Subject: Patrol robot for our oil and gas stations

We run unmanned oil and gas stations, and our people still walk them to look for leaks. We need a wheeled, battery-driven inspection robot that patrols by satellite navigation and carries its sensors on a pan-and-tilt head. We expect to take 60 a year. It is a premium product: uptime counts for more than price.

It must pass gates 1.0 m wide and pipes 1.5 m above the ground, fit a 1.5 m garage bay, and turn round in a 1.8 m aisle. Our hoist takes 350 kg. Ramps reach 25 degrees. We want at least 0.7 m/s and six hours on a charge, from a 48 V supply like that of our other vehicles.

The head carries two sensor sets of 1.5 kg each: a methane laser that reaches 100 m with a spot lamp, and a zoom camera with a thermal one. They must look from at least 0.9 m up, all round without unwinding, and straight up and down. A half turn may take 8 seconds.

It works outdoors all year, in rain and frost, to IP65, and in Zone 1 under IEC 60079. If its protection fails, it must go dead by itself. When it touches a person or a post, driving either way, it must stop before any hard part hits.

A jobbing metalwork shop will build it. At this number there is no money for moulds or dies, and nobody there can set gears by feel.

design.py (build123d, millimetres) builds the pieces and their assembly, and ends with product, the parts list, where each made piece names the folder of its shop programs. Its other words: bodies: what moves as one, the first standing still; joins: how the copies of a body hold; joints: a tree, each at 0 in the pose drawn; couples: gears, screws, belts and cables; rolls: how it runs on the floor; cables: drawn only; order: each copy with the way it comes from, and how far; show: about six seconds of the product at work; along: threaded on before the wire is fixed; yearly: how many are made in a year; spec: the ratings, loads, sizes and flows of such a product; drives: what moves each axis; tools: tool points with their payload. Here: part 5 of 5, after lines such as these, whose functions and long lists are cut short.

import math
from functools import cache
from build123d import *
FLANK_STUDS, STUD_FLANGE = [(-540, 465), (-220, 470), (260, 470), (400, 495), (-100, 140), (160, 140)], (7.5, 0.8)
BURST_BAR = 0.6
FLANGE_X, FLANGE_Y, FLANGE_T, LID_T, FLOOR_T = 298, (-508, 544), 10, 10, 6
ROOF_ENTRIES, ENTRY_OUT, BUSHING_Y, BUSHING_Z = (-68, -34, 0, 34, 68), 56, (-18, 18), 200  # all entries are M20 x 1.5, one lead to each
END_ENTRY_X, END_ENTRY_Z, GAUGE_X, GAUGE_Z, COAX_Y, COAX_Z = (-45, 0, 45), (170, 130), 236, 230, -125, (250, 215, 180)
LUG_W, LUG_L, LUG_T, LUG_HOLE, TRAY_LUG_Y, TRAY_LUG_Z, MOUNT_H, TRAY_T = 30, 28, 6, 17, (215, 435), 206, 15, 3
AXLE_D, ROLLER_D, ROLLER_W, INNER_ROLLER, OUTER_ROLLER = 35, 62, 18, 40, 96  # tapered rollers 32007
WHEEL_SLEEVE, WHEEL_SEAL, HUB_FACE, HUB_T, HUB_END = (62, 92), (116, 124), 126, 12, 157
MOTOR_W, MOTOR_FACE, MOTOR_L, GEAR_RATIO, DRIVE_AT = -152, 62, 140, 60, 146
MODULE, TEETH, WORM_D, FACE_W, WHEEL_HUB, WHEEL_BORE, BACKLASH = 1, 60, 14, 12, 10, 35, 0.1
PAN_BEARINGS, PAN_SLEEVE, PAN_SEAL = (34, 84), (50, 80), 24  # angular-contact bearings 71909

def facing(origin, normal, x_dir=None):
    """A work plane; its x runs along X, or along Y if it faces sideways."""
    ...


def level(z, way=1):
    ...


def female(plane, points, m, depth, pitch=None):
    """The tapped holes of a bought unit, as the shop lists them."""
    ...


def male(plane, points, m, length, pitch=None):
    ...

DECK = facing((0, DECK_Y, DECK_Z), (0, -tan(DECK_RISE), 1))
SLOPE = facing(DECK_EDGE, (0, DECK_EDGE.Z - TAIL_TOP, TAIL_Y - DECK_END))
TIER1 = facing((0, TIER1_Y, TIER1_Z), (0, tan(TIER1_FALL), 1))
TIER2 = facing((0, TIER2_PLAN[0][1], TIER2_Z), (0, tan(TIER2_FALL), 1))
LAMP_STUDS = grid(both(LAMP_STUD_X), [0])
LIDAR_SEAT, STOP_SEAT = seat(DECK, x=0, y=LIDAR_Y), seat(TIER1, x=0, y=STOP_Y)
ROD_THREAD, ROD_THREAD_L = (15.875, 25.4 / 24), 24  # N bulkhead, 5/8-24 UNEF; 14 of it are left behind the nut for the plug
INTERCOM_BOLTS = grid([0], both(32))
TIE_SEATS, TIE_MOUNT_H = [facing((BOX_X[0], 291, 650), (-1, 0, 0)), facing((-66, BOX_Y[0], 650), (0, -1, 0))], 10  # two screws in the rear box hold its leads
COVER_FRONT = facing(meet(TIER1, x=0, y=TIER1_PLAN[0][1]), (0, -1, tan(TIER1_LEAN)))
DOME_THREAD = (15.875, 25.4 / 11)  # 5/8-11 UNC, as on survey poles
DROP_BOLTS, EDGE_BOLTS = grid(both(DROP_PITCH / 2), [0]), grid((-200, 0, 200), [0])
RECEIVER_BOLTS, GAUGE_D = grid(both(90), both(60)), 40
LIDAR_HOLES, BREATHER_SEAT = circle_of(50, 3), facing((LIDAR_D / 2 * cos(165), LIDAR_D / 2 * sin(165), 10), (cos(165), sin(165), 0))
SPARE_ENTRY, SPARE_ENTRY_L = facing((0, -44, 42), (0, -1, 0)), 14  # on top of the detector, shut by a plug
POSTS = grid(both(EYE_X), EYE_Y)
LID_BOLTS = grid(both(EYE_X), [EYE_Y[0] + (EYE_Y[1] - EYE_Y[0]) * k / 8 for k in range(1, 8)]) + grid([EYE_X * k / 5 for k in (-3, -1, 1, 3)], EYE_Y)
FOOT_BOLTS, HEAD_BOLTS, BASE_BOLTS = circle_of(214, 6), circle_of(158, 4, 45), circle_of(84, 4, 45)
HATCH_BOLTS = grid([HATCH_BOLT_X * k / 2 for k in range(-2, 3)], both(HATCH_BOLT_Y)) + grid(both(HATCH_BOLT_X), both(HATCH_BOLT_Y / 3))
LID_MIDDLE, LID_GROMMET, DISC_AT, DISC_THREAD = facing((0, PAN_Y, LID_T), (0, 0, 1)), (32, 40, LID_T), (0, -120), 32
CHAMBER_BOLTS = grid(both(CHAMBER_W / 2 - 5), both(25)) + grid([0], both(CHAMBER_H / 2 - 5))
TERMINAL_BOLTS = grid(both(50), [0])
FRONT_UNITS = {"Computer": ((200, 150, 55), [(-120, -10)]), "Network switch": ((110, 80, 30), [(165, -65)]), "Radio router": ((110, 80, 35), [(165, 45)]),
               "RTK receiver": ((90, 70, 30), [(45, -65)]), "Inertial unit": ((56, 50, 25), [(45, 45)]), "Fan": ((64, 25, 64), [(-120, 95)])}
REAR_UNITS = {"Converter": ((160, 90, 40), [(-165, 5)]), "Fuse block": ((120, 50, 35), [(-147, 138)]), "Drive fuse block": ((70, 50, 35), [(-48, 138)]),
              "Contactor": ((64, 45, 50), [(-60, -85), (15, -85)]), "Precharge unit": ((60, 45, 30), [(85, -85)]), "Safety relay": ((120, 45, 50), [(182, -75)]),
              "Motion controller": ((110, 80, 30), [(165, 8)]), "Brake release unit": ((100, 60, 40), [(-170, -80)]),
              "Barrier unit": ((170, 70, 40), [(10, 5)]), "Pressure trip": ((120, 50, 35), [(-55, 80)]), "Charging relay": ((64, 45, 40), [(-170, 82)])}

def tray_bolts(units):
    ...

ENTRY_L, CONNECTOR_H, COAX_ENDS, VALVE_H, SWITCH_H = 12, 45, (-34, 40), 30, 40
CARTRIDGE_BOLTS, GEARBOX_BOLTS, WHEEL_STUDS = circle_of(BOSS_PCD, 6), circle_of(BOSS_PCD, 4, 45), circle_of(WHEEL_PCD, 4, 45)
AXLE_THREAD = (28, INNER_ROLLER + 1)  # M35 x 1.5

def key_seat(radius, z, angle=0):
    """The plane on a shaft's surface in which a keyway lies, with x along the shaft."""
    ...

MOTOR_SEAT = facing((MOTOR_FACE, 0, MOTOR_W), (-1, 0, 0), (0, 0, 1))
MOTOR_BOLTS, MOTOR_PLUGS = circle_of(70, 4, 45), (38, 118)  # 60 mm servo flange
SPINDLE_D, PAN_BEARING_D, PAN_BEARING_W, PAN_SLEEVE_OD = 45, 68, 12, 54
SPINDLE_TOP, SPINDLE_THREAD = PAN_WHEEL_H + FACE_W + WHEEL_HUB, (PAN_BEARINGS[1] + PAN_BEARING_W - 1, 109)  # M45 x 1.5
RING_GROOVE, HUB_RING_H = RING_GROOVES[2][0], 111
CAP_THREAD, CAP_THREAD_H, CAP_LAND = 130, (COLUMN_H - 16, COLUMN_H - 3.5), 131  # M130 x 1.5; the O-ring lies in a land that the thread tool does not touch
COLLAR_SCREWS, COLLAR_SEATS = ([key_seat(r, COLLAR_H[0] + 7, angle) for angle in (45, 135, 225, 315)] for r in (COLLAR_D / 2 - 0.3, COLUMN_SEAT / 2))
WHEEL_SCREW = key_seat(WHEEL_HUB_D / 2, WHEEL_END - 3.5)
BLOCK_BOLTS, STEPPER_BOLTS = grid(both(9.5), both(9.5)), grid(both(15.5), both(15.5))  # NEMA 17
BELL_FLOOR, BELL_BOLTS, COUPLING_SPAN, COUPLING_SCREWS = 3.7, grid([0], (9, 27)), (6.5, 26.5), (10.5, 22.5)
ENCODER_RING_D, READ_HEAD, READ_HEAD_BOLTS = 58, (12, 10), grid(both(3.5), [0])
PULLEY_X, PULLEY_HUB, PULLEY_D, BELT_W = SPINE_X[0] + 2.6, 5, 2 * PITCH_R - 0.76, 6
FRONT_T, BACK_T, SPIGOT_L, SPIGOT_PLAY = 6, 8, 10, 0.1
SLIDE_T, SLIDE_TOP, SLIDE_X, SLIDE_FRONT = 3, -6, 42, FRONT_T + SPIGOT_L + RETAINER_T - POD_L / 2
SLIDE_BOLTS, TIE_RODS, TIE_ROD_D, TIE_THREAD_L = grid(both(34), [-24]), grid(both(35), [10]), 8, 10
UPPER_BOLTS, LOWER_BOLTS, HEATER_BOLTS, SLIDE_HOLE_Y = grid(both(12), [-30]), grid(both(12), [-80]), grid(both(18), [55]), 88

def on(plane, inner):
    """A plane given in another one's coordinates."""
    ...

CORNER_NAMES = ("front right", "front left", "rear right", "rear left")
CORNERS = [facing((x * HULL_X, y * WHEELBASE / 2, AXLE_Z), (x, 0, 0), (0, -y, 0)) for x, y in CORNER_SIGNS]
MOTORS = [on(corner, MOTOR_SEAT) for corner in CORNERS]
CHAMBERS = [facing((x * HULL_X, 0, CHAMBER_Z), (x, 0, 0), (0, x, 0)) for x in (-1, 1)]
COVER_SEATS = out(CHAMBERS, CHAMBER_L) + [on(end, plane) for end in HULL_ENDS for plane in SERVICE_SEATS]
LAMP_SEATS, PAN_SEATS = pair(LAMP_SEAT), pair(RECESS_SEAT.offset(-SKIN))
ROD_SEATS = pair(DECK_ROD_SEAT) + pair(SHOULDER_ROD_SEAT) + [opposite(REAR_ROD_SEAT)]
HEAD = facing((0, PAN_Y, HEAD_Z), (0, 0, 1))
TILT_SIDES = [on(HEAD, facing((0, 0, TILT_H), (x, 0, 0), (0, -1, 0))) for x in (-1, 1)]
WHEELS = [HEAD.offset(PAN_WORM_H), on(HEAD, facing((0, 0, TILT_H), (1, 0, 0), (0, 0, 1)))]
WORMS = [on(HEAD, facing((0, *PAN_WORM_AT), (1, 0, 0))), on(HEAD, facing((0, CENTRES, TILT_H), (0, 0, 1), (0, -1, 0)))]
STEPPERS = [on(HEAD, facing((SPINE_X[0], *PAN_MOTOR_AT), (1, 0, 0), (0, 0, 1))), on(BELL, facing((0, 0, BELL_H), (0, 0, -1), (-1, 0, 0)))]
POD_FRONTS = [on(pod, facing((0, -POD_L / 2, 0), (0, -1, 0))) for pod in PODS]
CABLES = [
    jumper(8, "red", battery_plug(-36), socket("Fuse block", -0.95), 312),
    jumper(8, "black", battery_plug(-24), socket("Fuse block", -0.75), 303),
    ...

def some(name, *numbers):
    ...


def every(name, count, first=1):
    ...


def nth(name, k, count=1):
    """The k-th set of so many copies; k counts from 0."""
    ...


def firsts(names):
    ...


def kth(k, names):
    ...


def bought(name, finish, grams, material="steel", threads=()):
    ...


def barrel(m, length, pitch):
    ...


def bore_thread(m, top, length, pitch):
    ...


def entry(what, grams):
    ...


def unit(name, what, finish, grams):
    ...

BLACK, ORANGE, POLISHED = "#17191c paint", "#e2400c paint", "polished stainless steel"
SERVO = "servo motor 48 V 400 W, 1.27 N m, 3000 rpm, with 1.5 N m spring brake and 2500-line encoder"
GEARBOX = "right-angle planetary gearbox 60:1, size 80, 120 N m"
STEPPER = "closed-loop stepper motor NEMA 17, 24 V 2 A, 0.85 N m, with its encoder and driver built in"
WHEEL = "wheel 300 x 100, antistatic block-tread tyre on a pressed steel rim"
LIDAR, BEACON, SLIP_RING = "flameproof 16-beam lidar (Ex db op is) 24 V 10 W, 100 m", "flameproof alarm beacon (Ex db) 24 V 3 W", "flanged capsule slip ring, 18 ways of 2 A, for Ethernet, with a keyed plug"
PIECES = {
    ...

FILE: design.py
    "Roller bearing cup": bought("tapered roller bearing 32007, 35 x 62 x 18", "steel", 120), "Roller bearing cone": bought("tapered roller bearing 32007, 35 x 62 x 18", "steel", 100),
    "Pan bearing outer ring": bought("angular-contact ball bearing 71909, 45 x 68 x 12", "steel", 80), "Pan bearing inner ring": bought("angular-contact ball bearing 71909, 45 x 68 x 12", "steel", 50),
    "Tilt bearing outer ring": bought("ball bearing 6906, 30 x 47 x 9", "steel", 32), "Tilt bearing inner ring": bought("ball bearing 6906, 30 x 47 x 9", "steel", 18),
    "Axle seal": bought("double-lip shaft seal 45 x 62 x 8 FKM, for 1 bar", "brown rubber", 20, "rubber FKM"), "Pan seal": bought("lip shaft seal 55 x 68 x 8 FKM, for 1 bar", "brown rubber", 18, "rubber FKM"),
    "Tilt seal": bought("lip shaft seal 40 x 52 x 7 FKM, for 1 bar", "brown rubber", 11, "rubber FKM"),
    "Axle locknut": bought("self-locking shaft nut GUK, M35 x 1.5", "steel", 65, threads=bore_thread(AXLE_D, 11.3, 11.3, 1.5)),
    "Pan locknut": bought("self-locking shaft nut GUK, M45 x 1.5", "steel", 100, threads=bore_thread(SPINDLE_D, 12.3, 12.3, 1.5)),
    "Hub key": bought("parallel key DIN 6885 A 8 x 7 x 25", "steel", 10),
    "Wheel key": bought("parallel key DIN 6885 A 6 x 6 x 18", "steel", 5), "Pod key": bought("parallel key DIN 6885 A 6 x 6 x 16", "steel", 4),
    "Tyre": bought(WHEEL, "#26272a rubber", 3400, "rubber NR"), "Rim": bought(WHEEL, BLACK, 1600),
    "Gearbox": bought(GEARBOX, "dark grey paint", 3300, threads=female(facing(MOTOR_SEAT.origin, (1, 0, 0)), MOTOR_BOLTS, 5, 12)),
    "Gearbox output": bought(GEARBOX, "steel", 600), "Gearbox input": bought(GEARBOX, "steel", 150),
    "Servo motor": bought(SERVO, "black paint", 1500), "Servo rotor": bought(SERVO, "steel", 300),
    "Servo drive": bought("CAN servo drive 48 V, 10 A, 30 A peak, with two-channel safe torque off, a brake output with its own 24 V input, and brake release input", "dark blue paint", 450, "aluminium"),
    "Battery": bought("lithium iron phosphate battery 48 V 50 Ah, potted in a steel case with handles, with management board, protection, thermistor and cut-off", "blue paint", 20000),
    "Rubber mount": bought("rubber mount 20 x 15, M6 stud and M6 bush", "black rubber", 18, threads=barrel(6, 8, 1) + bore_thread(6, MOUNT_H, 9, 1)),
    **unit("Computer", "industrial computer 24 V 45 W, with Ethernet, RS485 and a fan output", "dark grey paint", 1900), **unit("Network switch", "Ethernet switch, 8 ports, 24 V 5 W", "grey paint", 300),
    **unit("Radio router", "Wi-Fi, 4G and 5G router 24 V 10 W", "grey paint", 400), **unit("RTK receiver", "BeiDou RTK receiver 24 V 3 W", "aluminium", 220),
    **unit("Inertial unit", "inertial measurement unit 5 V 1 W", "red paint", 90), **unit("Converter", "DC-DC converter 48 V to 24 V 360 W", "aluminium", 900),
    **unit("Fuse block", "fuse block with bus bars, 80 A, 2 x 20 A and 15 A, 58 V", "black plastic", 260), **unit("Drive fuse block", "fuse block 4 x 25 A, 58 V", "black plastic", 120),
    **unit("Contactor", "DC contactor 100 A, coil 24 V 4 W", "black plastic", 300), **unit("Precharge unit", "precharge unit 48 V, 22 ohms, with a delay contact", "aluminium", 110),
    **unit("Brake release unit", "brake release supply 24 V 2 A, with its own cells, their charger, protection and cut-off, all potted (Ex mb)", "grey paint", 520), **unit("Fan", "fan 24 V 3 W in a guard", "black plastic", 90),
    **unit("Safety relay", "two-channel safety relay 24 V, 15 ms, for a stop button and two contact edges, with six 6 A contacts, a signal contact and manual reset", "yellow plastic", 320),
    **unit("Motion controller", "motion controller 24 V 5 W with CAN and inputs", "grey paint", 300),
    **unit("Barrier unit", "isolating intrinsic-safety barriers [Ex ib] 24 V 8 W, 16 channels on a backplane, for sensors, safety contacts and audio", "light blue plastic", 700),
    **unit("Pressure trip", "pressurisation monitor 48 V 0.5 W, potted (Ex mb [ib]), with intrinsically safe inputs and two latching cut-off outputs, reset by key", "grey paint", 350),
    **unit("Charging relay", "charging relay 60 V 20 A, two channels of two poles, with blocking diodes, each closed only by its charger's voltage", "black plastic", 180),
    "Terminal strip": bought("increased-safety terminal strip (Ex eb), 32 ways in two decks, with a partition before its intrinsically safe ways", "grey plastic", 260, "PA6", female(level(0, -1), TERMINAL_BOLTS, 4, 10)),
    "Connector": entry("flameproof gas-tight bulkhead connector M20 x 1.5 (Ex db eb), 20 A, IP68, with O-ring, keyed and locked plug and potted tail", 70),
    "Line bushing": entry("potted line bushing M20 x 1.5, with O-ring", 70),
    "Coaxial feed-through": entry("gas-tight coaxial feed-through M20 x 1.5 with an intrinsically safe isolator [Ex ia], 50 ohms, N to TNC, with O-ring and its two plugs", 85),
    "Check valve": entry("check valve M20 x 1.5 for 8 mm hoses, with O-ring", 55), "Relief valve": entry("relief valve M20 x 1.5, 35 kPa, with O-ring", 65),
    "Vent valve": entry("vent valve M20 x 1.5, bore 6, with a long spindle for a 6 mm key, with O-ring", 130), "Blanking plug": entry("flameproof blanking plug M20 x 1.5 (Ex db), with O-ring", 50),
    "Pressure gauge": entry("pressure gauge 40 mm, 0 to 60 kPa, with a long back stem M20 x 1.5, with O-ring", 160),
    "Pressure switch": entry("differential pressure switch M20 x 1.5, 2 kPa, with a plain contact for an intrinsically safe circuit, with O-ring", 90),
    "Pressure transmitter": entry("differential pressure transmitter M20 x 1.5, 0 to 60 kPa, 24 V, 4 to 20 mA, with O-ring", 90),
    "Bursting disc": bought("bursting disc 25 mm, 60 kPa, in a screw holder M32 x 1.5 with O-ring", "stainless steel", 90, "stainless steel", barrel(DISC_THREAD, ENTRY_L, 1.5)),
    "Filling coupling": bought("self-closing quick coupling for nitrogen, bulkhead M22, for an 8 mm hose", "nickel", 80, "brass", barrel(22, 22, 1.5)),
    "Bumper edge": bought("safety contact edge 44 x 88 x 460 on its rail, for an intrinsically safe circuit", "#17191c plastic", 760, "aluminium", female(level(0, -1), EDGE_BOLTS, 5, 9)),
    "Rear edge": bought("safety contact edge 44 x 60 x 896 on a solid rail 44 x 10, for an intrinsically safe circuit", "#17191c plastic", 1050, "aluminium", female(level(0, -1), EDGE_BOLTS, 5, 9)),
    "Red strip": bought("red rubbing strip 26 x 12 x 500 on its rail", "#a01c20 plastic", 200, "aluminium", female(level(0, -1), EDGE_BOLTS, 5, 9)),
    "Drop sensor": bought("intrinsically safe infrared drop sensor (Ex ib) 12 V 0.3 W", "black plastic", 50, "aluminium", female(level(0), DROP_BOLTS, 5, 11)),
    "Charging receiver": bought("inductive charging receiver 54.6 V 10 A, potted (Ex mb)", "black plastic", 1400, "aluminium", female(level(0, -1), RECEIVER_BOLTS, 6, 13)),
    "Charging socket": bought("flameproof charging socket (Ex db eb) 60 V 15 A with a screwed cap, M22", "black plastic", 70, "aluminium", barrel(22, 22, 1.5)),
    "Earthing strap": bought("antistatic earthing strap, conductive rubber", "black rubber", 20, "rubber NR"),
    "Eye bolt": bought("eye bolt DIN 580 M12, long shank", "stainless steel", 170, "stainless steel", barrel(12, 45, 1.75)),
    "Headlamp": bought("LED headlamp 24 V 18 W, potted (Ex mb op is), with thermal fuse and frosted lens", "#e8ecee plastic", 320, "aluminium", male(level(0), LAMP_STUDS, 4, 10)),
    "Ultrasonic probe": bought("intrinsically safe ultrasonic sensor M18 (Ex ib) 12 V 0.3 W", "black plastic", 40, "brass", barrel(18, 36, 1)),
    "Probe nut": bought("panel nut M18 x 1", "nickel", 8, "brass", bore_thread(18, 0, 4, 1)),
    "Rod antenna": bought("glass-fibre rod antenna, 4G and 5G, on an N bulkhead 5/8-24", "white plastic", 130, "brass", barrel(ROD_THREAD[0], ROD_THREAD_L, ROD_THREAD[1])),
    "Short antenna": bought("glass-fibre rod antenna, Wi-Fi, on an N bulkhead 5/8-24", "white plastic", 120, "brass", barrel(ROD_THREAD[0], ROD_THREAD_L, ROD_THREAD[1])),
    "Antenna nut": bought("panel nut 5/8-24", "nickel", 5, "brass", bore_thread(ROD_THREAD[0], 0, 4, ROD_THREAD[1])),
    "Dome antenna": bought("GNSS survey antenna 160 mm, 5/8-11, with a TNC socket", "white plastic", 450, "aluminium", bore_thread(DOME_THREAD[0], 22, 22, DOME_THREAD[1])),
    "Stop button": bought("emergency stop button 22 mm, two contacts, for an intrinsically safe circuit", "#c01822 plastic", 70, "aluminium", barrel(22, 20, 1.5)),
    "Key switch": bought("key switch 22 mm with its lever key, for an intrinsically safe circuit", "brass", 90, "brass", barrel(22, 20, 1.5)),
    "Reset button": bought("push button 22 mm, for an intrinsically safe circuit", "black plastic", 45, "aluminium", barrel(22, 20, 1.5)),
    "Release button": bought("push button 22 mm, for an intrinsically safe circuit", "black plastic", 45, "aluminium", barrel(22, 20, 1.5)),
    "Trip key": bought("spring-return key switch 22 mm, for an intrinsically safe circuit", "nickel", 60, "brass", barrel(22, 20, 1.5)),
    "Gas detector": bought("flameproof catalytic gas detector (Ex db) 24 V 3 W", "#a85a38 paint", 520, "aluminium", barrel(22, 18, 1.5) + bore_thread(14, 74, 14, 1.5) + female(SPARE_ENTRY, [(0, 0)], 20, SPARE_ENTRY_L)),
    "Panel nut": bought("panel nut M22 x 1.5", "nickel", 9, "brass", bore_thread(22, 0, 4, 1.5)),
    "Beacon": bought(BEACON, "stainless steel", 210, "stainless steel", male(facing((0, -34, 4), (0, 1, 0)), [(0, 0)], 14, 12, 1.5)), "Beacon lens": bought(BEACON, "#8c2040 plastic", 10, "PC"),
    "Intercom": bought("intrinsically safe intercom (Ex ib) with speaker and microphone, 12 V 1 W", "black plastic", 160, "aluminium", female(level(0), INTERCOM_BOLTS, 4, 10)),
    "Lidar": bought(LIDAR, "aluminium", 850, "aluminium", female(level(0, -1), LIDAR_HOLES, 5, 10)), "Lidar window": bought(LIDAR, "#12405c plastic", 60, "PC"),
    "Slip ring": bought(SLIP_RING, "black plastic", 65, "aluminium"), "Slip ring rotor": bought(SLIP_RING, "brass", 15, "brass"),
    "Stepper": bought(STEPPER, "black paint", 620, threads=female(level(0), STEPPER_BOLTS, 3, 4.5)), "Stepper rotor": bought(STEPPER, "steel", 10),
    "Worm wheel": bought("throated worm wheel, module 1, 60 teeth, CuSn12Ni, bore 35 with keyway", "bronze", 280, "bronze", female(WHEEL_SCREW, [(0, 0)], 4, 6)),
    "Worm pulley": bought("toothed pulley 3GT, 16 teeth, bore 5, without flanges", "aluminium", 5, "aluminium", female(key_seat(PULLEY_D / 2, PULLEY_HUB / 2, 180), [(0, 0)], 3, 4.7)),
    "Motor pulley": bought("toothed pulley 3GT, 16 teeth, bore 5, flanged", "aluminium", 6, "aluminium", female(key_seat(PULLEY_D / 2, PULLEY_HUB / 2, 180), [(0, 0)], 3, 4.7)),
    "Belt": bought("toothed belt 3GT, 330 x 6", "black rubber", 5, "rubber CR"),
    "Shaft coupling": bought("beam coupling 16 x 20 for set screws, bores 5 and 5", "aluminium", 9, "aluminium", [t for z in COUPLING_SCREWS for t in female(key_seat(8, z, 90), [(0, 0)], 3, 5.5)]),
    "Encoder ring": bought("magnetic ring 50 x 58 x 3 for an absolute encoder", "black plastic", 12),
    "Read head": bought("absolute magnetic read head 5 V 0.5 W", "black plastic", 8, "aluminium", female(level(0), READ_HEAD_BOLTS, 3, 7)),
    "Large window": bought("toughened glass disc 80 x 12", "clear", 150, "glass"), "Lamp window": bought("toughened glass disc 58 x 12", "clear", 80, "glass"),
    "Germanium window": bought("germanium window 58 x 12", "#4a2c40 plastic", 165, "glass"),
    "Methane laser": bought("laser methane detector 5 V 2 W, RS485, 100 m", "black paint", 300, "aluminium", female(level(SLIDE_TOP, -1), [(x, -y) for x, y in UPPER_BOLTS], 4, 9)),
    "Zoom camera": bought("network block camera 1920 x 1080, 30 x zoom, with a second video input, 24 V 5 W", "black paint", 320, "aluminium", female(level(SLIDE_TOP, -1), [(x, -y) for x, y in UPPER_BOLTS], 4, 9)),
    "Spot lamp": bought("LED spot lamp 24 V 6 W", "black paint", 160, "aluminium", female(level(SLIDE_TOP - SLIDE_T), LOWER_BOLTS, 4, 9)),
    "Thermal camera": bought("thermal camera core 384 x 288, 24 V 2 W", "black paint", 140, "aluminium", female(level(SLIDE_TOP - SLIDE_T), LOWER_BOLTS, 4, 9)),
    "Pod heater": bought("PTC heater 24 V 20 W with thermostat, thermal fuse and the pod's terminals", "aluminium", 70, "aluminium", female(level(SLIDE_TOP, -1), [(x, -y) for x, y in HEATER_BOLTS], 4, 9)),
}
PIECES["Axle"]["threads"] = male(level(AXLE_THREAD[1]), [(0, 0)], AXLE_D, AXLE_THREAD[1] - AXLE_THREAD[0], 1.5)
PIECES["Spindle"]["threads"] = male(level(SPINDLE_THREAD[1]), [(0, 0)], SPINDLE_D, SPINDLE_THREAD[1] - SPINDLE_THREAD[0], 1.5)
PIECES["Lifting post"]["threads"] = male(level(-4), [(0, 0)], 12, 18)
PIECES["Tie rod"]["threads"] = male(level(-2), [(0, 0)], 5, TIE_THREAD_L - 2)
PIECES["Pod front"]["threads"] = female(level(-FRONT_T - SPIGOT_L, -1), [(x, -y) for x, y in TIE_RODS], 5, TIE_THREAD_L)
PIECES["Hull flange"]["threads"] = female(level(FLANGE_T), POSTS, 12, FLANGE_T)
PIECES["Hub"]["threads"] = female(level(HUB_FACE + HUB_T), WHEEL_STUDS, 10, HUB_T)
PIECES["Cap"]["threads"] = male(level(-RING_GROOVE), [(0, 0)], CAP_THREAD, 15 - RING_GROOVE, 1.5)
PIECES["Column"]["threads"] = bore_thread(CAP_THREAD, CAP_THREAD_H[1], CAP_THREAD_H[1] - CAP_THREAD_H[0], 1.5)

# ---- Bodies and joints

POD_PARTS = ("Pod key, Pod hub, Stop pin, Pod screw, Pod jacket, Pod front, Pod back, Large window, Window retainer, Sensor slide, Grommet, Pod heater, Tilt bearing inner ring, Tilt shim, Vent screw")
BODIES = {"chassis": ["Hull floor-1"]}
for k, corner in enumerate(CORNER_NAMES):
    BODIES[f"{corner} wheel"] = (kth(k, "Axle, Axle locknut, Coupling, Hub key, Hub, Hub washer, Lock washer, Hub bolt, Rim, Tyre, Gearbox output")
                                 + nth("Roller bearing cone", k, 2) + nth("Coupling screw", k, 2) + nth("Wheel stud", k, 4) + nth("Wheel nut", k, 4))
    BODIES[f"{corner} rotor"] = kth(k, "Servo rotor, Gearbox input")
BODIES["head"] = (firsts("Pan hub, Pan flame sleeve, Pan seal, Hub O-ring, Drive bracket, Wheel cradle, Belt, Motor bell, Cable arm, Encoder arm, Cable tube, Tube set screw, Slip ring rotor, Column, Board plate, Head board, Cap, Cap O-ring")
                  + [copy for name, count in (("Pan bearing outer ring", 2), ("Bracket screw", 3), ("Bracket dowel", 4), ("Worm block", 2), ("Worm shim", 2), ("Worm bearing outer ring", 4), ("Block screw", 8), ("Stepper", 2), ("Pan motor screw", 4),
                                              ("Tilt motor screw", 4), ("Bell screw", 2), ("Read head", 2), ("Read head screw", 4), ("Arm screw", 4), ("Collar screw", 4), ("Trunnion", 2), ("Bearing carrier", 2),
                                              ("Carrier O-ring", 2), ("Carrier screw", 8), ("Stop dowel", 2), ("Tilt bearing outer ring", 2), ("Tilt seal", 2), ("Plate screw", 2)) for copy in every(name, count)]
                  + nth("Standoff", 1, 4) + nth("Board screw", 1, 4) + ["Earthing screw-2", "Vent screw-3"])
BODIES["pods"] = (firsts("Tilt shaft, Tilt spacer, Lamp window, Germanium window, Methane laser, Spot lamp, Zoom camera, Thermal camera") + kth(1, "Worm wheel, Wheel key, Encoder ring")
                  + kth(0, POD_PARTS) + kth(1, POD_PARTS) + every("Upper sensor screw", 8)
                  + [copy for name in ("Pod O-ring", "Slide screw", "Tie rod", "Pod back screw", "Lower sensor screw") for copy in every(name, 4)])
BODIES["pan worm"] = firsts("Worm, Worm pulley, Pulley set screw") + nth("Worm bearing inner ring", 0, 2)
BODIES["pan rotor"] = ["Stepper rotor-1", "Motor pulley-1", "Pulley set screw-2"]
BODIES["tilt worm"] = ["Worm-2", "Stepper rotor-2", "Shaft coupling-1"] + every("Shaft set screw", 2) + nth("Worm bearing inner ring", 1, 2)


def hinge(name, base, plane, axis=None, **more):
    return {"name": name, "type": "hinge", "on": base, "moves": more.pop("moves", name), "at": list(plane.origin), "axis": list(axis or plane.z_dir), **more}


JOINTS = [*[hinge(f"{corner} wheel", "chassis", plane.offset((INNER_ROLLER + OUTER_ROLLER + ROLLER_W) / 2), (1, 0, 0)) for corner, plane in zip(CORNER_NAMES, CORNERS)],
          *[hinge(f"{corner} rotor", "chassis", plane) for corner, plane in zip(CORNER_NAMES, MOTORS)],
          hinge("pan", "chassis", HEAD.offset(sum(PAN_SLEEVE) / 2), moves="head"), hinge("tilt", "head", TILT_SIDES[1], moves="pods", range=[-90, 90]),
          hinge("pan worm", "head", WORMS[0]), hinge("pan rotor", "head", STEPPERS[0]), hinge("tilt worm", "head", WORMS[1])]
COUPLES = [*[{"follows": f"{corner} rotor", "drive": f"{corner} wheel", "ratio": GEAR_RATIO, "between": kth(k, "Gearbox input, Gearbox output"), "unit": True} for k, corner in enumerate(CORNER_NAMES)],
           {"follows": "pan worm", "drive": "pan", "ratio": TEETH, "between": ["Worm-1", "Worm wheel-1"]},
           {"follows": "pan rotor", "drive": "pan worm", "between": ["Motor pulley-1", "Worm pulley-1"], "belt": "Belt-1"},
           {"follows": "tilt worm", "drive": "tilt", "ratio": -TEETH, "between": ["Worm-2", "Worm wheel-2"]}]
# Wheels: 1.27 N m x 60 x 0.9 at 3000 rpm; a turn on the spot on dry paving takes 58. Head: 0.6 N m at 400 rpm and 0.85 at most, x 60 x 0.28; the worms lock themselves
DRIVES = [*[{"joint": f"{corner} wheel", "by": kth(k, "Servo motor, Servo rotor"), "rated": 68, "peak": 110, "speed": 300, "brake": True} for k, corner in enumerate(CORNER_NAMES)],
          {"joint": "pan", "by": ["Stepper-1", "Stepper rotor-1"], "rated": 10, "peak": 14, "speed": 30},
          {"joint": "tilt", "by": ["Stepper-2", "Stepper rotor-2"], "rated": 10, "peak": 14, "speed": 40}]


def joined(how, *pairs):
    """Joins each copy of the first list to each of the second."""
    return [[a, b, how] for ones, others in pairs for a in ones for b in others]


SIDES, ENDS, BULKHEAD_LUGS = every("Hull side", 2), every("Hull end", 2), (some("Lug", 9, 10), some("Lug", 11, 12, 13))
JOINS = [  # the hull and the nose are MIG welded; the aluminium and the stainless pieces TIG welded
    *joined("weld", (SIDES + ENDS, firsts("Hull floor, Hull flange")), (ENDS + every("Bulkhead", 2), SIDES), (every("Bulkhead", 2), ["Hull floor-1"]),
            (["Pedestal-1"], firsts("Pedestal foot, Pedestal ring")), (["Nose-1"], firsts("Right cheek, Left cheek")),
            *[(kth(k, "Axle boss, Drive pad") + nth("Lug", k, 2), [SIDES[k % 2]]) for k in range(4)], (every("Battery cradle", 2), ["Hull floor-1"]),
            *[(lugs, nth("Bulkhead", k)) for k, lugs in enumerate(BULKHEAD_LUGS)],
            *[(nth("Terminal chamber", k), [SIDES[k]]) for k in range(2)], *[(nth("Ear nut", k, 4), [ENDS[k]]) for k in range(2)],
            (firsts("Right side, Left side, Fascia, Tail cap, Right fender, Left fender, Lower cover, Dome post") + every("Eye boss", 4), ["Deck-1"]),
            (firsts("Right side, Left side"), firsts("Fascia, Tail cap")), (every("Recess pan", 2) + ["Chin-1"], ["Fascia-1"]), (firsts("Upper cover, Rear box"), ["Lower cover-1"]), (["Box panel-1"], ["Rear box-1"]),
            (nth("Flank stud", 0, 6), ["Right flank-1"]), (nth("Flank stud", 1, 6), ["Left flank-1"]),
            (["Neck-1"], ["Head flange-1"]), (every("Trunnion", 2), ["Column-1"]), *[(nth("Pod hub", k), nth("Pod jacket", k)) for k in range(2)]),
    *joined("press", *[(kth(k, "Wheel flame sleeve, Axle seal") + nth("Roller bearing cup", k, 2), nth("Cartridge", k)) for k in range(4)],
            (firsts("Pan flame sleeve, Pan seal") + every("Bracket dowel", 2) + every("Pan bearing outer ring", 2), ["Pan hub-1"]),
            *[(nth(pin, k), nth(holder, k)) for k in range(2) for pin, holder in (("Stop pin", "Pod hub"), ("Stop dowel", "Trunnion"))],
            *[(kth(k, "Tilt bearing outer ring, Tilt seal"), nth("Bearing carrier", k)) for k in range(2)], *[(nth("Worm bearing inner ring", k, 2), nth("Worm", k)) for k in range(2)],
            *[(nth("Worm bearing outer ring", k, 2), nth("Worm block", k)) for k in range(2)], (every("Pan bearing inner ring", 2), ["Spindle-1"]), (every("Tilt bearing inner ring", 2), ["Tilt shaft-1"]),
            (["Wheel cradle-1"], ["Drive bracket-1"]), (nth("Bracket dowel", 1, 2), ["Motor bell-1"]),
            (nth("Standoff", 0, 4), ["Rear tray-1"]), (nth("Standoff", 1, 4), ["Board plate-1"]),
            (["Fender nut-1"], ["Right fender-1"]), (["Fender nut-2"], ["Left fender-1"]), (every("Deck nut", 2), ["Deck-1"]), (["Cover nut-1"], ["Upper cover-1"])),
    *joined("clamp", *[(nth("Edge trim", k), nth("Bulkhead", k)) for k in range(2)], *[(nth("Coupling", k), nth("Gearbox output", k)) for k in range(4)]),
    *joined("glue", *[(nth("Battery pad", k), nth("Battery clamp", k)) for k in range(2)], (["Cable tube-1"], ["Slip ring rotor-1"]), *[(nth("Encoder ring", k), nth("Worm wheel", k)) for k in range(2)], (firsts("Large window, Lamp window"), ["Pod front-1"]), (["Large window-2", "Germanium window-1"], ["Pod front-2"])),
]

# ---- Order of assembly

ABOVE, BELOW, RIGHT, LEFT, AHEAD, BEHIND = (Vector(way) for way in ((0, 0, 1), (0, 0, -1), (-1, 0, 0), (1, 0, 0), (0, -1, 0), (0, 1, 0)))
SIDEWAYS = (RIGHT, LEFT)


def put(copies, *moves):
    """A step; its moves lead from the place outward."""
    copies = [copies] if isinstance(copies, str) else copies
    if len(moves) > 1:
        return {"put": copies, "path": [list(move) for move in moves]}
    return {"put": copies} | ({"from": list(moves[0].normalized()), "travel": round(moves[0].length, 1)} if moves else {})


def group(name, steps, *moves):
    return [{"group": name, "steps": steps}, put("@" + name, *moves)]


def hull_steps():
    steps = [put("Hull floor-1")]
    for k, way in enumerate(SIDEWAYS):
        corners = (k, k + 2)
        bored = group(f"side plate {k + 1}", [put(SIDES[k]), put([f"Axle boss-{c + 1}" for c in corners], way * 50)])  # its two seats are bored now, while it still lies flat on the mill
        steps += group(f"hull side {k + 1}", [*bored, put([f"Drive pad-{c + 1}" for c in corners], way * -30),
                                              put([lug for c in corners for lug in nth("Lug", c, 2)], way * -40), put(nth("Terminal chamber", k), way * 30)], way * 60)
    for k, way in enumerate((AHEAD, BEHIND)):
        steps += group(f"hull end {k + 1}", [put(ENDS[k]), put(nth("Ear nut", 2 * k, 2), LEFT * 15), put(nth("Ear nut", 2 * k + 1, 2), RIGHT * 15)], way * 30)
    steps += [put(every("Battery cradle", 2), ABOVE * 260), *group("bulkhead 1", [put("Bulkhead-1"), put(BULKHEAD_LUGS[0], BEHIND * 20)], ABOVE * 260),
              *group("bulkhead 2", [put("Bulkhead-2"), put(BULKHEAD_LUGS[1][:2], AHEAD * 20), put(BULKHEAD_LUGS[1][2], BEHIND * 20)], ABOVE * 260)]
    return steps + [put("Hull flange-1", ABOVE * 30)]


def cover_steps(k):
    way, screws = COVER_SEATS[k].z_dir, nth(*(("Chamber screw", k) if k < len(CHAMBERS) else ("Service screw", k - len(CHAMBERS))), len(CHAMBER_BOLTS))
    return [put(nth("Cover gasket", k), way * 80), put(nth("Chamber cover", k), way * 80), put(screws, way * 80)]


def hatch_steps():
    """The hull stands on trestles."""
    hatches = [step for k in range(2) for step in group(f"hatch {k + 1}", [put(nth("Floor hatch", k)), put(nth("Hatch O-ring", k), ABOVE * 10)], BELOW * 20)]
    return [*hatches, put(every("Hatch screw", 2 * len(HATCH_BOLTS)), BELOW * 20)]


def wheel_drive_steps(k):
    way, (one, two), key = CORNERS[k].z_dir, (nth("Roller bearing cup", k, 2), nth("Roller bearing cone", k, 2)), CORNERS[k].x_dir
    cartridge = [put(nth("Cartridge", k)), put(nth("Cartridge O-ring", k), way * -25), put(nth("Wheel flame sleeve", k), way * 70), put([one[1], two[1]], way * 40), put([one[0], two[0]], way * -80), put(nth("Axle seal", k), way * 20),
                 put(nth("Axle", k), way * 130), put(nth("Axle locknut", k), way * -60)]
    gearmotor = [put(kth(k, "Gearbox, Gearbox output, Gearbox input")), put(nth("Coupling", k), way * 45), put(nth("Coupling screw", k, 2), CORNERS[k].y_dir * 35),
                 put(kth(k, "Servo motor, Servo rotor"), key * 40), put(nth("Servo screw", k, 4), key * 150)]
    return [*group(f"cartridge {k + 1}", cartridge, way * 60), put(nth("Cartridge screw", k, 6), way * 130), put(nth("Hub key", k), key * 20),
            *group(f"hub {k + 1}", [put(nth("Hub", k)), put(nth("Wheel stud", k, 4), way * 35)], way * 40), put(nth("Hub washer", k), way * 10), put(nth("Lock washer", k), way * 10), put(nth("Hub bolt", k), way * 35),
            *group(f"gearmotor {k + 1}", gearmotor, way * -88, BELOW * 125), put(nth("Gearbox screw", k, 4), way * -170)]


def electrics_steps():
    steps = []
    for k, way in enumerate(SIDEWAYS):
        steps += [put(nth("Line bushing", k, len(BUSHING_Y)), way * -30), put(nth("Coaxial feed-through", k, len(COAX_Z)), way * 50), put(nth("Terminal strip", k), way * 60),
                  put(nth("Terminal screw", k, 2), BELOW * 25), put(nth("Connector", k, len(ROOF_ENTRIES)), ABOVE * 60)]
    steps += [put(every("Connector", 3, 11) + firsts("Relief valve, Blanking plug"), AHEAD * 70), put(every("Connector", 5, 14) + firsts("Check valve, Vent valve, Pressure gauge"), BEHIND * 70),
              put(every("Pressure switch", 2) + ["Pressure transmitter-1"], BEHIND * 20),
              put("Battery-1", ABOVE * 260), *[step for k in range(2) for step in group(f"clamp {k + 1}", [put(nth("Battery clamp", k)), put(nth("Battery pad", k), BELOW * 15)], ABOVE * 95)],
              put(every("Clamp screw", 4) + ["Bonding screw-1"], ABOVE * 105), put(every("Edge trim", 2), ABOVE * 70), put(every("Rubber mount", 8), ABOVE * 150)]
    board = [put(nth("Standoff", 0, 4), BELOW * 15), put("Power board-1", ABOVE * 20), put(nth("Board screw", 0, 4), ABOVE * 15)]
    for k, (name, units) in enumerate((("Front tray", FRONT_UNITS), ("Rear tray", REAR_UNITS))):
        boxes = [copy for box, (_, places) in units.items() for copy in every(box, len(places))]
        screws = every("Unit screw", 2 * len(boxes), 1 + k * len(tray_bolts(FRONT_UNITS)))
        steps += group(name.lower(), [put(f"{name}-1"), *board * k, put(boxes, ABOVE * 20), put(screws, BELOW * 15)], ABOVE * 140)
    return steps + [put(every("Tray screw", 8), ABOVE * 130)]


def skirt_steps():
    nose = [put("Nose-1"), put("Right cheek-1", RIGHT * 30), put("Left cheek-1", LEFT * 30), put(firsts("Bumper edge, Red strip"), AHEAD * 50), put(every("Edge screw", 6), BEHIND * 160),
            put(every("Drop sensor", 2), BEHIND * 190), put(every("Drop sensor screw", 4), AHEAD * 20)]
    tail = [put("Tail-1"), put(firsts("Charging receiver, Charging socket, Earthing strap, Rear edge, Release button, Trip key, Filling coupling") + nth("Ultrasonic probe", 1, 2), BEHIND * 45),
            put(every("Receiver screw", 4) + every("Edge screw", 3, 7) + every("Panel nut", 4, 5) + nth("Probe nut", 1, 2), AHEAD * 110),
            put("Strap screw-1", BEHIND * 20), put("Strap nut-1", AHEAD * 110)]
    return [*group("nose", nose, AHEAD * 80), *group("tail", tail, BEHIND * 80), *[put(nth("Skirt screw", k, 2), SIDEWAYS[k % 2] * 20) for k in range(4)]]

def shell_steps():
    """Once its eye bolts and fender screws are out, the shell lifts 300 along the pedestal; then its leads unplug, and all that it carries is reached from below."""
    steps = [put("Deck-1"), put(every("Deck nut", 2), DECK.z_dir * -10), put("Lower cover-1", ABOVE * 80),
             *group("upper cover", [put("Upper cover-1"), put("Cover nut-1", TIER2.z_dir * -10)], ABOVE * 80), *group("rear box", [put("Rear box-1"), put("Box panel-1", (LEFT + AHEAD) * 20)], ABOVE * 80),
             put(every("Eye boss", 4) + ["Dome post-1"], ABOVE * 70)]
    for k, side in enumerate(("Right", "Left")):
        steps += group(f"{side.lower()} fender", [put(f"{side} fender-1"), put(nth("Fender nut", k), SIDEWAYS[k] * -10)], BELOW * 240)
    steps += [put("Right side-1", RIGHT * 100), put("Left side-1", LEFT * 100), put("Tail cap-1", BEHIND * 100),
              *group("fascia", [put("Fascia-1"), put(every("Recess pan", 2), BEHIND * 50), put("Chin-1", BELOW * 30)], AHEAD * 100)]
    for k, plane in enumerate(LAMP_SEATS):
        steps += [put(nth("Headlamp", k), plane.z_dir * 40), put(nth("Lamp nut", k, 2), plane.z_dir * -25, BEHIND * 120, BELOW * 400)]
    steps += [put(every("Ultrasonic probe", 2), AHEAD * 70), put(every("Probe nut", 2), BEHIND * 45)]
    for k, plane in enumerate(ROD_SEATS):
        way_in = [plane.z_dir * -25] + [BEHIND * 100, BELOW * 500] * (k in (2, 3))  # those on the shoulders come in by the wheel wells
        steps += [put((every("Rod antenna", 4) + ["Short antenna-1"])[k], plane.z_dir * 40), put(nth("Antenna washer", k), *way_in), put(nth("Antenna nut", k), *way_in)]
    up = DECK.z_dir
    lidar = [put("Lidar base-1"), put("Breather screw-1", on(LIDAR_SEAT, BREATHER_SEAT).z_dir * 15), put(firsts("Lidar, Lidar window"), up * 15), put(every("Lidar screw", 3), up * -80)]
    for k, plane in enumerate(TIE_SEATS):
        steps += [put(nth("Tie mount", k), plane.z_dir * -12 + RIGHT * 8 * k, BELOW * 200), put(nth("Tie screw", k), plane.z_dir * 15)]
    return steps + [put("Dome grommet-1", SLOPE.z_dir * 20), put("Dome antenna-1", ABOVE * 30), put("Stop button-1", TIER1.z_dir * 50), put("Panel nut-1", TIER1.z_dir * -90),
                    put("Intercom-1", RIGHT * 14, BELOW * 200), put(every("Intercom screw", 2), LEFT * 15), put("Gas detector-1", BEHIND * 30), put("Panel nut-4", AHEAD * 22, RIGHT * 8, BELOW * 200), put("Blanking plug-2", ABOVE * 20),
                    put(firsts("Beacon, Beacon lens"), BEHIND * 25), put("Cover grommet-1", COVER_FRONT.z_dir * 20), put("Cable cover-1", up * 6, AHEAD * 10, up * 90), put(every("Cable cover screw", 2), up * 20),
                    *group("lidar", lidar, up * 160), put(every("Lidar base screw", 4), up * -20), *flank_steps(0), *flank_steps(1)]


def flank_steps(k):
    """The flanks go on while the shell is on the bench, where a straight driver reaches each nut from inside; they stay on for service."""
    way, name = SIDEWAYS[k], ("Right flank", "Left flank")[k]
    flank = [put(f"{name}-1"), put(nth("Flank stud", k, 6), way * -20), put(("Key switch-1", "Reset button-1")[k], way * 40), put(f"Panel nut-{k + 2}", way * -30)]
    return [*group(name.lower(), flank, way * 80), put(nth("Flank nut", k, len(FLANK_STUDS)), way * -130)]


def worm_steps(k):
    """A worm gets its bearings, and goes into its block."""
    way, inner, outer = WORMS[k].z_dir, nth("Worm bearing inner ring", k, 2), nth("Worm bearing outer ring", k, 2)
    return [put(nth("Worm block", k)), put(nth("Worm shim", k), way * 65), *group(f"worm {k + 1}", [put(nth("Worm", k)), put([inner[0], outer[0]], way * -15), put([inner[1], outer[1]], way * 30)], way * 65)]


def pod_steps(k):
    sensors, windows = (firsts("Methane laser, Spot lamp"), firsts("Zoom camera, Thermal camera"))[k], nth("Large window", k) + [("Lamp window-1", "Germanium window-1")[k]]
    slide = [put(nth("Sensor slide", k)), put(nth("Grommet", k), ABOVE * 15), put(sensors[1], BELOW * 40), put(nth("Lower sensor screw", k, 2), ABOVE * 20),
             put([sensors[0]] + nth("Pod heater", k), ABOVE * 40), put(nth("Upper sensor screw", k, 4), BELOW * 70)]
    front = [put(nth("Pod front", k)), put(nth("Pod O-ring", k), BEHIND * 15), put(windows, BEHIND * 20), put(nth("Window retainer", k), BEHIND * 10),
             *group(f"slide {k + 1}", slide, BEHIND * 20), put(nth("Slide screw", k, 2), BEHIND * 270), put(nth("Tie rod", k, 2), BEHIND * 275)]
    return [put(nth("Pod key", k), AHEAD * 20), *group(f"jacket {k + 1}", [put(nth("Pod jacket", k)), put(nth("Pod hub", k), SIDEWAYS[k] * -20), put(nth("Stop pin", k), SIDEWAYS[k] * -20)], SIDEWAYS[k] * 40), put(nth("Pod screw", k), BEHIND * 140),
            *group(f"sensors {k + 1}", front, AHEAD * 290), *group(f"pod back {k + 1}", [put(nth("Pod back", k)), put(nth("Pod O-ring", 2 + k), AHEAD * 15), put(nth("Vent screw", k), BEHIND * 20)], BEHIND * 25), put(nth("Pod back screw", k, 2), BEHIND * 20)]


def head_steps():
    rings = [[f"Pan bearing {which} ring-{k}" for which in ("inner", "outer")] for k in (1, 2)]
    hub = [put("Pan hub-1"), put("Pan flame sleeve-1", ABOVE * 75), put(rings[0], BELOW * 35), put("Pan seal-1", BELOW * 20), put(rings[1], ABOVE * 40), put("Hub O-ring-1", ABOVE * 15)]
    pan_worm = [*worm_steps(0), put("Worm pulley-1", LEFT * 20), put("Pulley set screw-1", -WORMS[0].x_dir * 15)]
    pan_motor = [put(firsts("Stepper, Stepper rotor")), put("Motor pulley-1", LEFT * 20), put("Pulley set screw-2", BELOW * 25)]
    tilt_drive = [*worm_steps(1), put("Motor bell-1", ABOVE * 25), put(nth("Block screw", 1, 4), ABOVE * 50), put("Shaft coupling-1", ABOVE * 40), put(kth(1, "Stepper, Stepper rotor"), ABOVE * 25),
                  put(every("Tilt motor screw", 4), BELOW * 100), put(every("Shaft set screw", 2), BEHIND * 25)]
    wheels = [[put(nth("Worm wheel", k)), put(nth("Encoder ring", k), WHEELS[k].z_dir * 15)] for k in range(2)]
    bracket = [put("Drive bracket-1"), put("Wheel cradle-1", RIGHT * 20), *group("pan worm", pan_worm, RIGHT * 25), put(nth("Block screw", 0, 4), LEFT * 20), *group("tilt wheel", wheels[1], RIGHT * 30),
               *group("tilt drive", tilt_drive, BEHIND * 50), put(every("Bell screw", 2), LEFT * 25), put(nth("Bracket dowel", 1, 2), LEFT * 25)]
    steps = [put("Head flange-1"), put("Neck-1", ABOVE * 20), *group("spindle", [put("Spindle-1"), put("Spindle O-ring-1", BELOW * 15)], ABOVE * 110),
             put(every("Spindle screw", 4) + ["Head O-ring-1"], BELOW * 35), put("Earthing screw-1", AHEAD * 35), put("Earthing screw-3", BEHIND * 35),
             *group("pan hub", hub, ABOVE * 130), put("Pan locknut-1", ABOVE * 55), put("Wheel key-1", LEFT * 60), *group("pan wheel", wheels[0], ABOVE * 30), put("Wheel set screw-1", LEFT * 55),
             *group("bracket", bracket, AHEAD * 8, LEFT * 4, ABOVE * 60), put(every("Bracket dowel", 2), ABOVE * 230), put(every("Bracket screw", 3), ABOVE * 230),
             *group("pan motor", pan_motor, RIGHT * 70), put(every("Pan motor screw", 4), LEFT * 30),
             *group("cable arm", [put("Cable arm-1"), put("Earthing screw-2", ABOVE * 15)], RIGHT * 100), put(every("Arm screw", 2), LEFT * 40),
             *group("slip ring", [put(firsts("Slip ring, Slip ring rotor")), put("Cable tube-1", ABOVE * 25)], BELOW * 175), put(every("Slip ring screw", 3), BELOW * 55), put("Tube set screw-1", RIGHT * 80),
             *group("encoder arm", [put("Encoder arm-1"), put("Read head-1", BELOW * 15), put(nth("Read head screw", 0, 2), ABOVE * 20)], BEHIND * 60), put(nth("Arm screw", 1, 2), LEFT * 40),
             put("Read head-2", AHEAD * 100), put(nth("Read head screw", 1, 2), LEFT * 40),
             {"put": ["Belt-1"], "in_place": "wound"},  # an endless belt, slipped over the pulleys with the motor lowered in its slots
             *group("column", [put("Column-1"), put("Trunnion-1", RIGHT * 35), put("Trunnion-2", LEFT * 35)], ABOVE * 250),
             *[put(nth("Collar screw", k), plane.z_dir * 30) for k, plane in enumerate(COLLAR_SCREWS)],
             *group("tilt shaft", [put("Tilt shaft-1"), put("Wheel key-2", ABOVE * 15)], RIGHT * 220), put("Tilt spacer-1", LEFT * 110),
             *[put(nth("Tilt shim", k), way * 80) for k, way in enumerate(SIDEWAYS)]]
    for k, way in enumerate(SIDEWAYS):
        carrier = [put(nth("Bearing carrier", k)), put(nth("Carrier O-ring", k), way * -30), put(kth(k, "Tilt bearing inner ring, Tilt bearing outer ring"), way * -20), put(nth("Tilt seal", k), way * 15)]
        steps += [put(nth("Stop dowel", k), way * 30), *group(f"carrier {k + 1}", carrier, way * 80), put(nth("Carrier screw", k, 4), way * 50)]
    return steps + [*group("board plate", [put("Board plate-1"), put(nth("Standoff", 1, 4), BELOW * 15)], ABOVE * 80), put(every("Plate screw", 2), ABOVE * 85), put("Head board-1", ABOVE * 70),
                    put(nth("Board screw", 1, 4), ABOVE * 70), *group("cap", [put("Cap-1"), put("Cap O-ring-1", BELOW * 20), put("Vent screw-3", ABOVE * 20)], ABOVE * 25), *pod_steps(0), *pod_steps(1)]


ORDER = [*hull_steps(),
         *[step for k in range(4) for step in (put(nth("Servo drive", k), CORNERS[k].z_dir * -30, ABOVE * 250), put(nth("Drive screw", k, 2), CORNERS[k].z_dir * -55))],
         *[step for k in range(4) for step in wheel_drive_steps(k)], *electrics_steps(),
         *hatch_steps(), *[step for k in range(len(COVER_SEATS)) for step in cover_steps(k)], *group("lid", [put("Lid-1"), put("Lid O-ring-1", BELOW * 10), put("Lid grommet-1", ABOVE * 20)], ABOVE * 30),
         put(every("Lid screw", len(LID_BOLTS)) + every("Lifting post", 4) + firsts("Bursting disc, Foot O-ring"), ABOVE * 35),
         *group("pedestal", [put("Pedestal-1"), put("Pedestal foot-1", BELOW * 20), put("Pedestal ring-1", ABOVE * 20)], ABOVE * 180), put(every("Pedestal screw", 6), ABOVE * 30),
         *skirt_steps(), *group("shell", shell_steps(), ABOVE * 790), put(every("Eye bolt", 4), ABOVE * 60), *[put(nth("Fender screw", k), way * 20) for k, way in enumerate(SIDEWAYS)],
         *group("head", head_steps(), ABOVE * 80), *[put(nth("Head screw", k), ABOVE * 25, Vector(x, y)) for k, (x, y) in enumerate(HEAD_BOLTS)], put("Cover earthing screw-1", TIER2.z_dir * 20),
         *[step for k, plane in enumerate(CORNERS) for step in (put(kth(k, "Rim, Tyre"), plane.z_dir * 110), put(nth("Wheel nut", k, 4), plane.z_dir * 40))]]

product = {
    "name": "Wheeled gas inspection patrol robot",
    "yearly": 60,
    "pieces": PIECES,
    "bodies": BODIES,
    "joins": JOINS,
    "joints": JOINTS,
    "couples": COUPLES,
    "drives": DRIVES,
    "rolls": {"along": [0, -1, 0], "wheels": [[f"{corner} wheel", f"Tyre-{k + 1}"] for k, corner in enumerate(CORNER_NAMES)]},
    "tools": [{"on": f"Pod front-{k + 1}", "at": list(plane.origin), "payload_kg": 1.5} for k, plane in enumerate(POD_FRONTS)],
    "cables": CABLES,
    "order": ORDER,
    "show": [{"move": {"roll": 700}, "seconds": 1.5}, {"move": {"pan": -70, "tilt": 40}, "seconds": 1}, {"move": {"tilt": -60}, "seconds": 1}, {"light": True, "seconds": 0.5},
             {"move": {"pan": 130, "tilt": 0}, "seconds": 1.5}, {"move": {"pan": 0, "roll": 1200}, "seconds": 1.5}],
    "spec": {"grams": 250000, "size": [900, 1390, 1307], "volts": 48, "watts": 320, "run_hours": 6, "ip": 65, "hot": dict.fromkeys(every("Pod heater", 2), 55),
             "loads": [{"in": copy, "bar": BURST_BAR} for copy in firsts("Lid, Pod jacket")]},
}
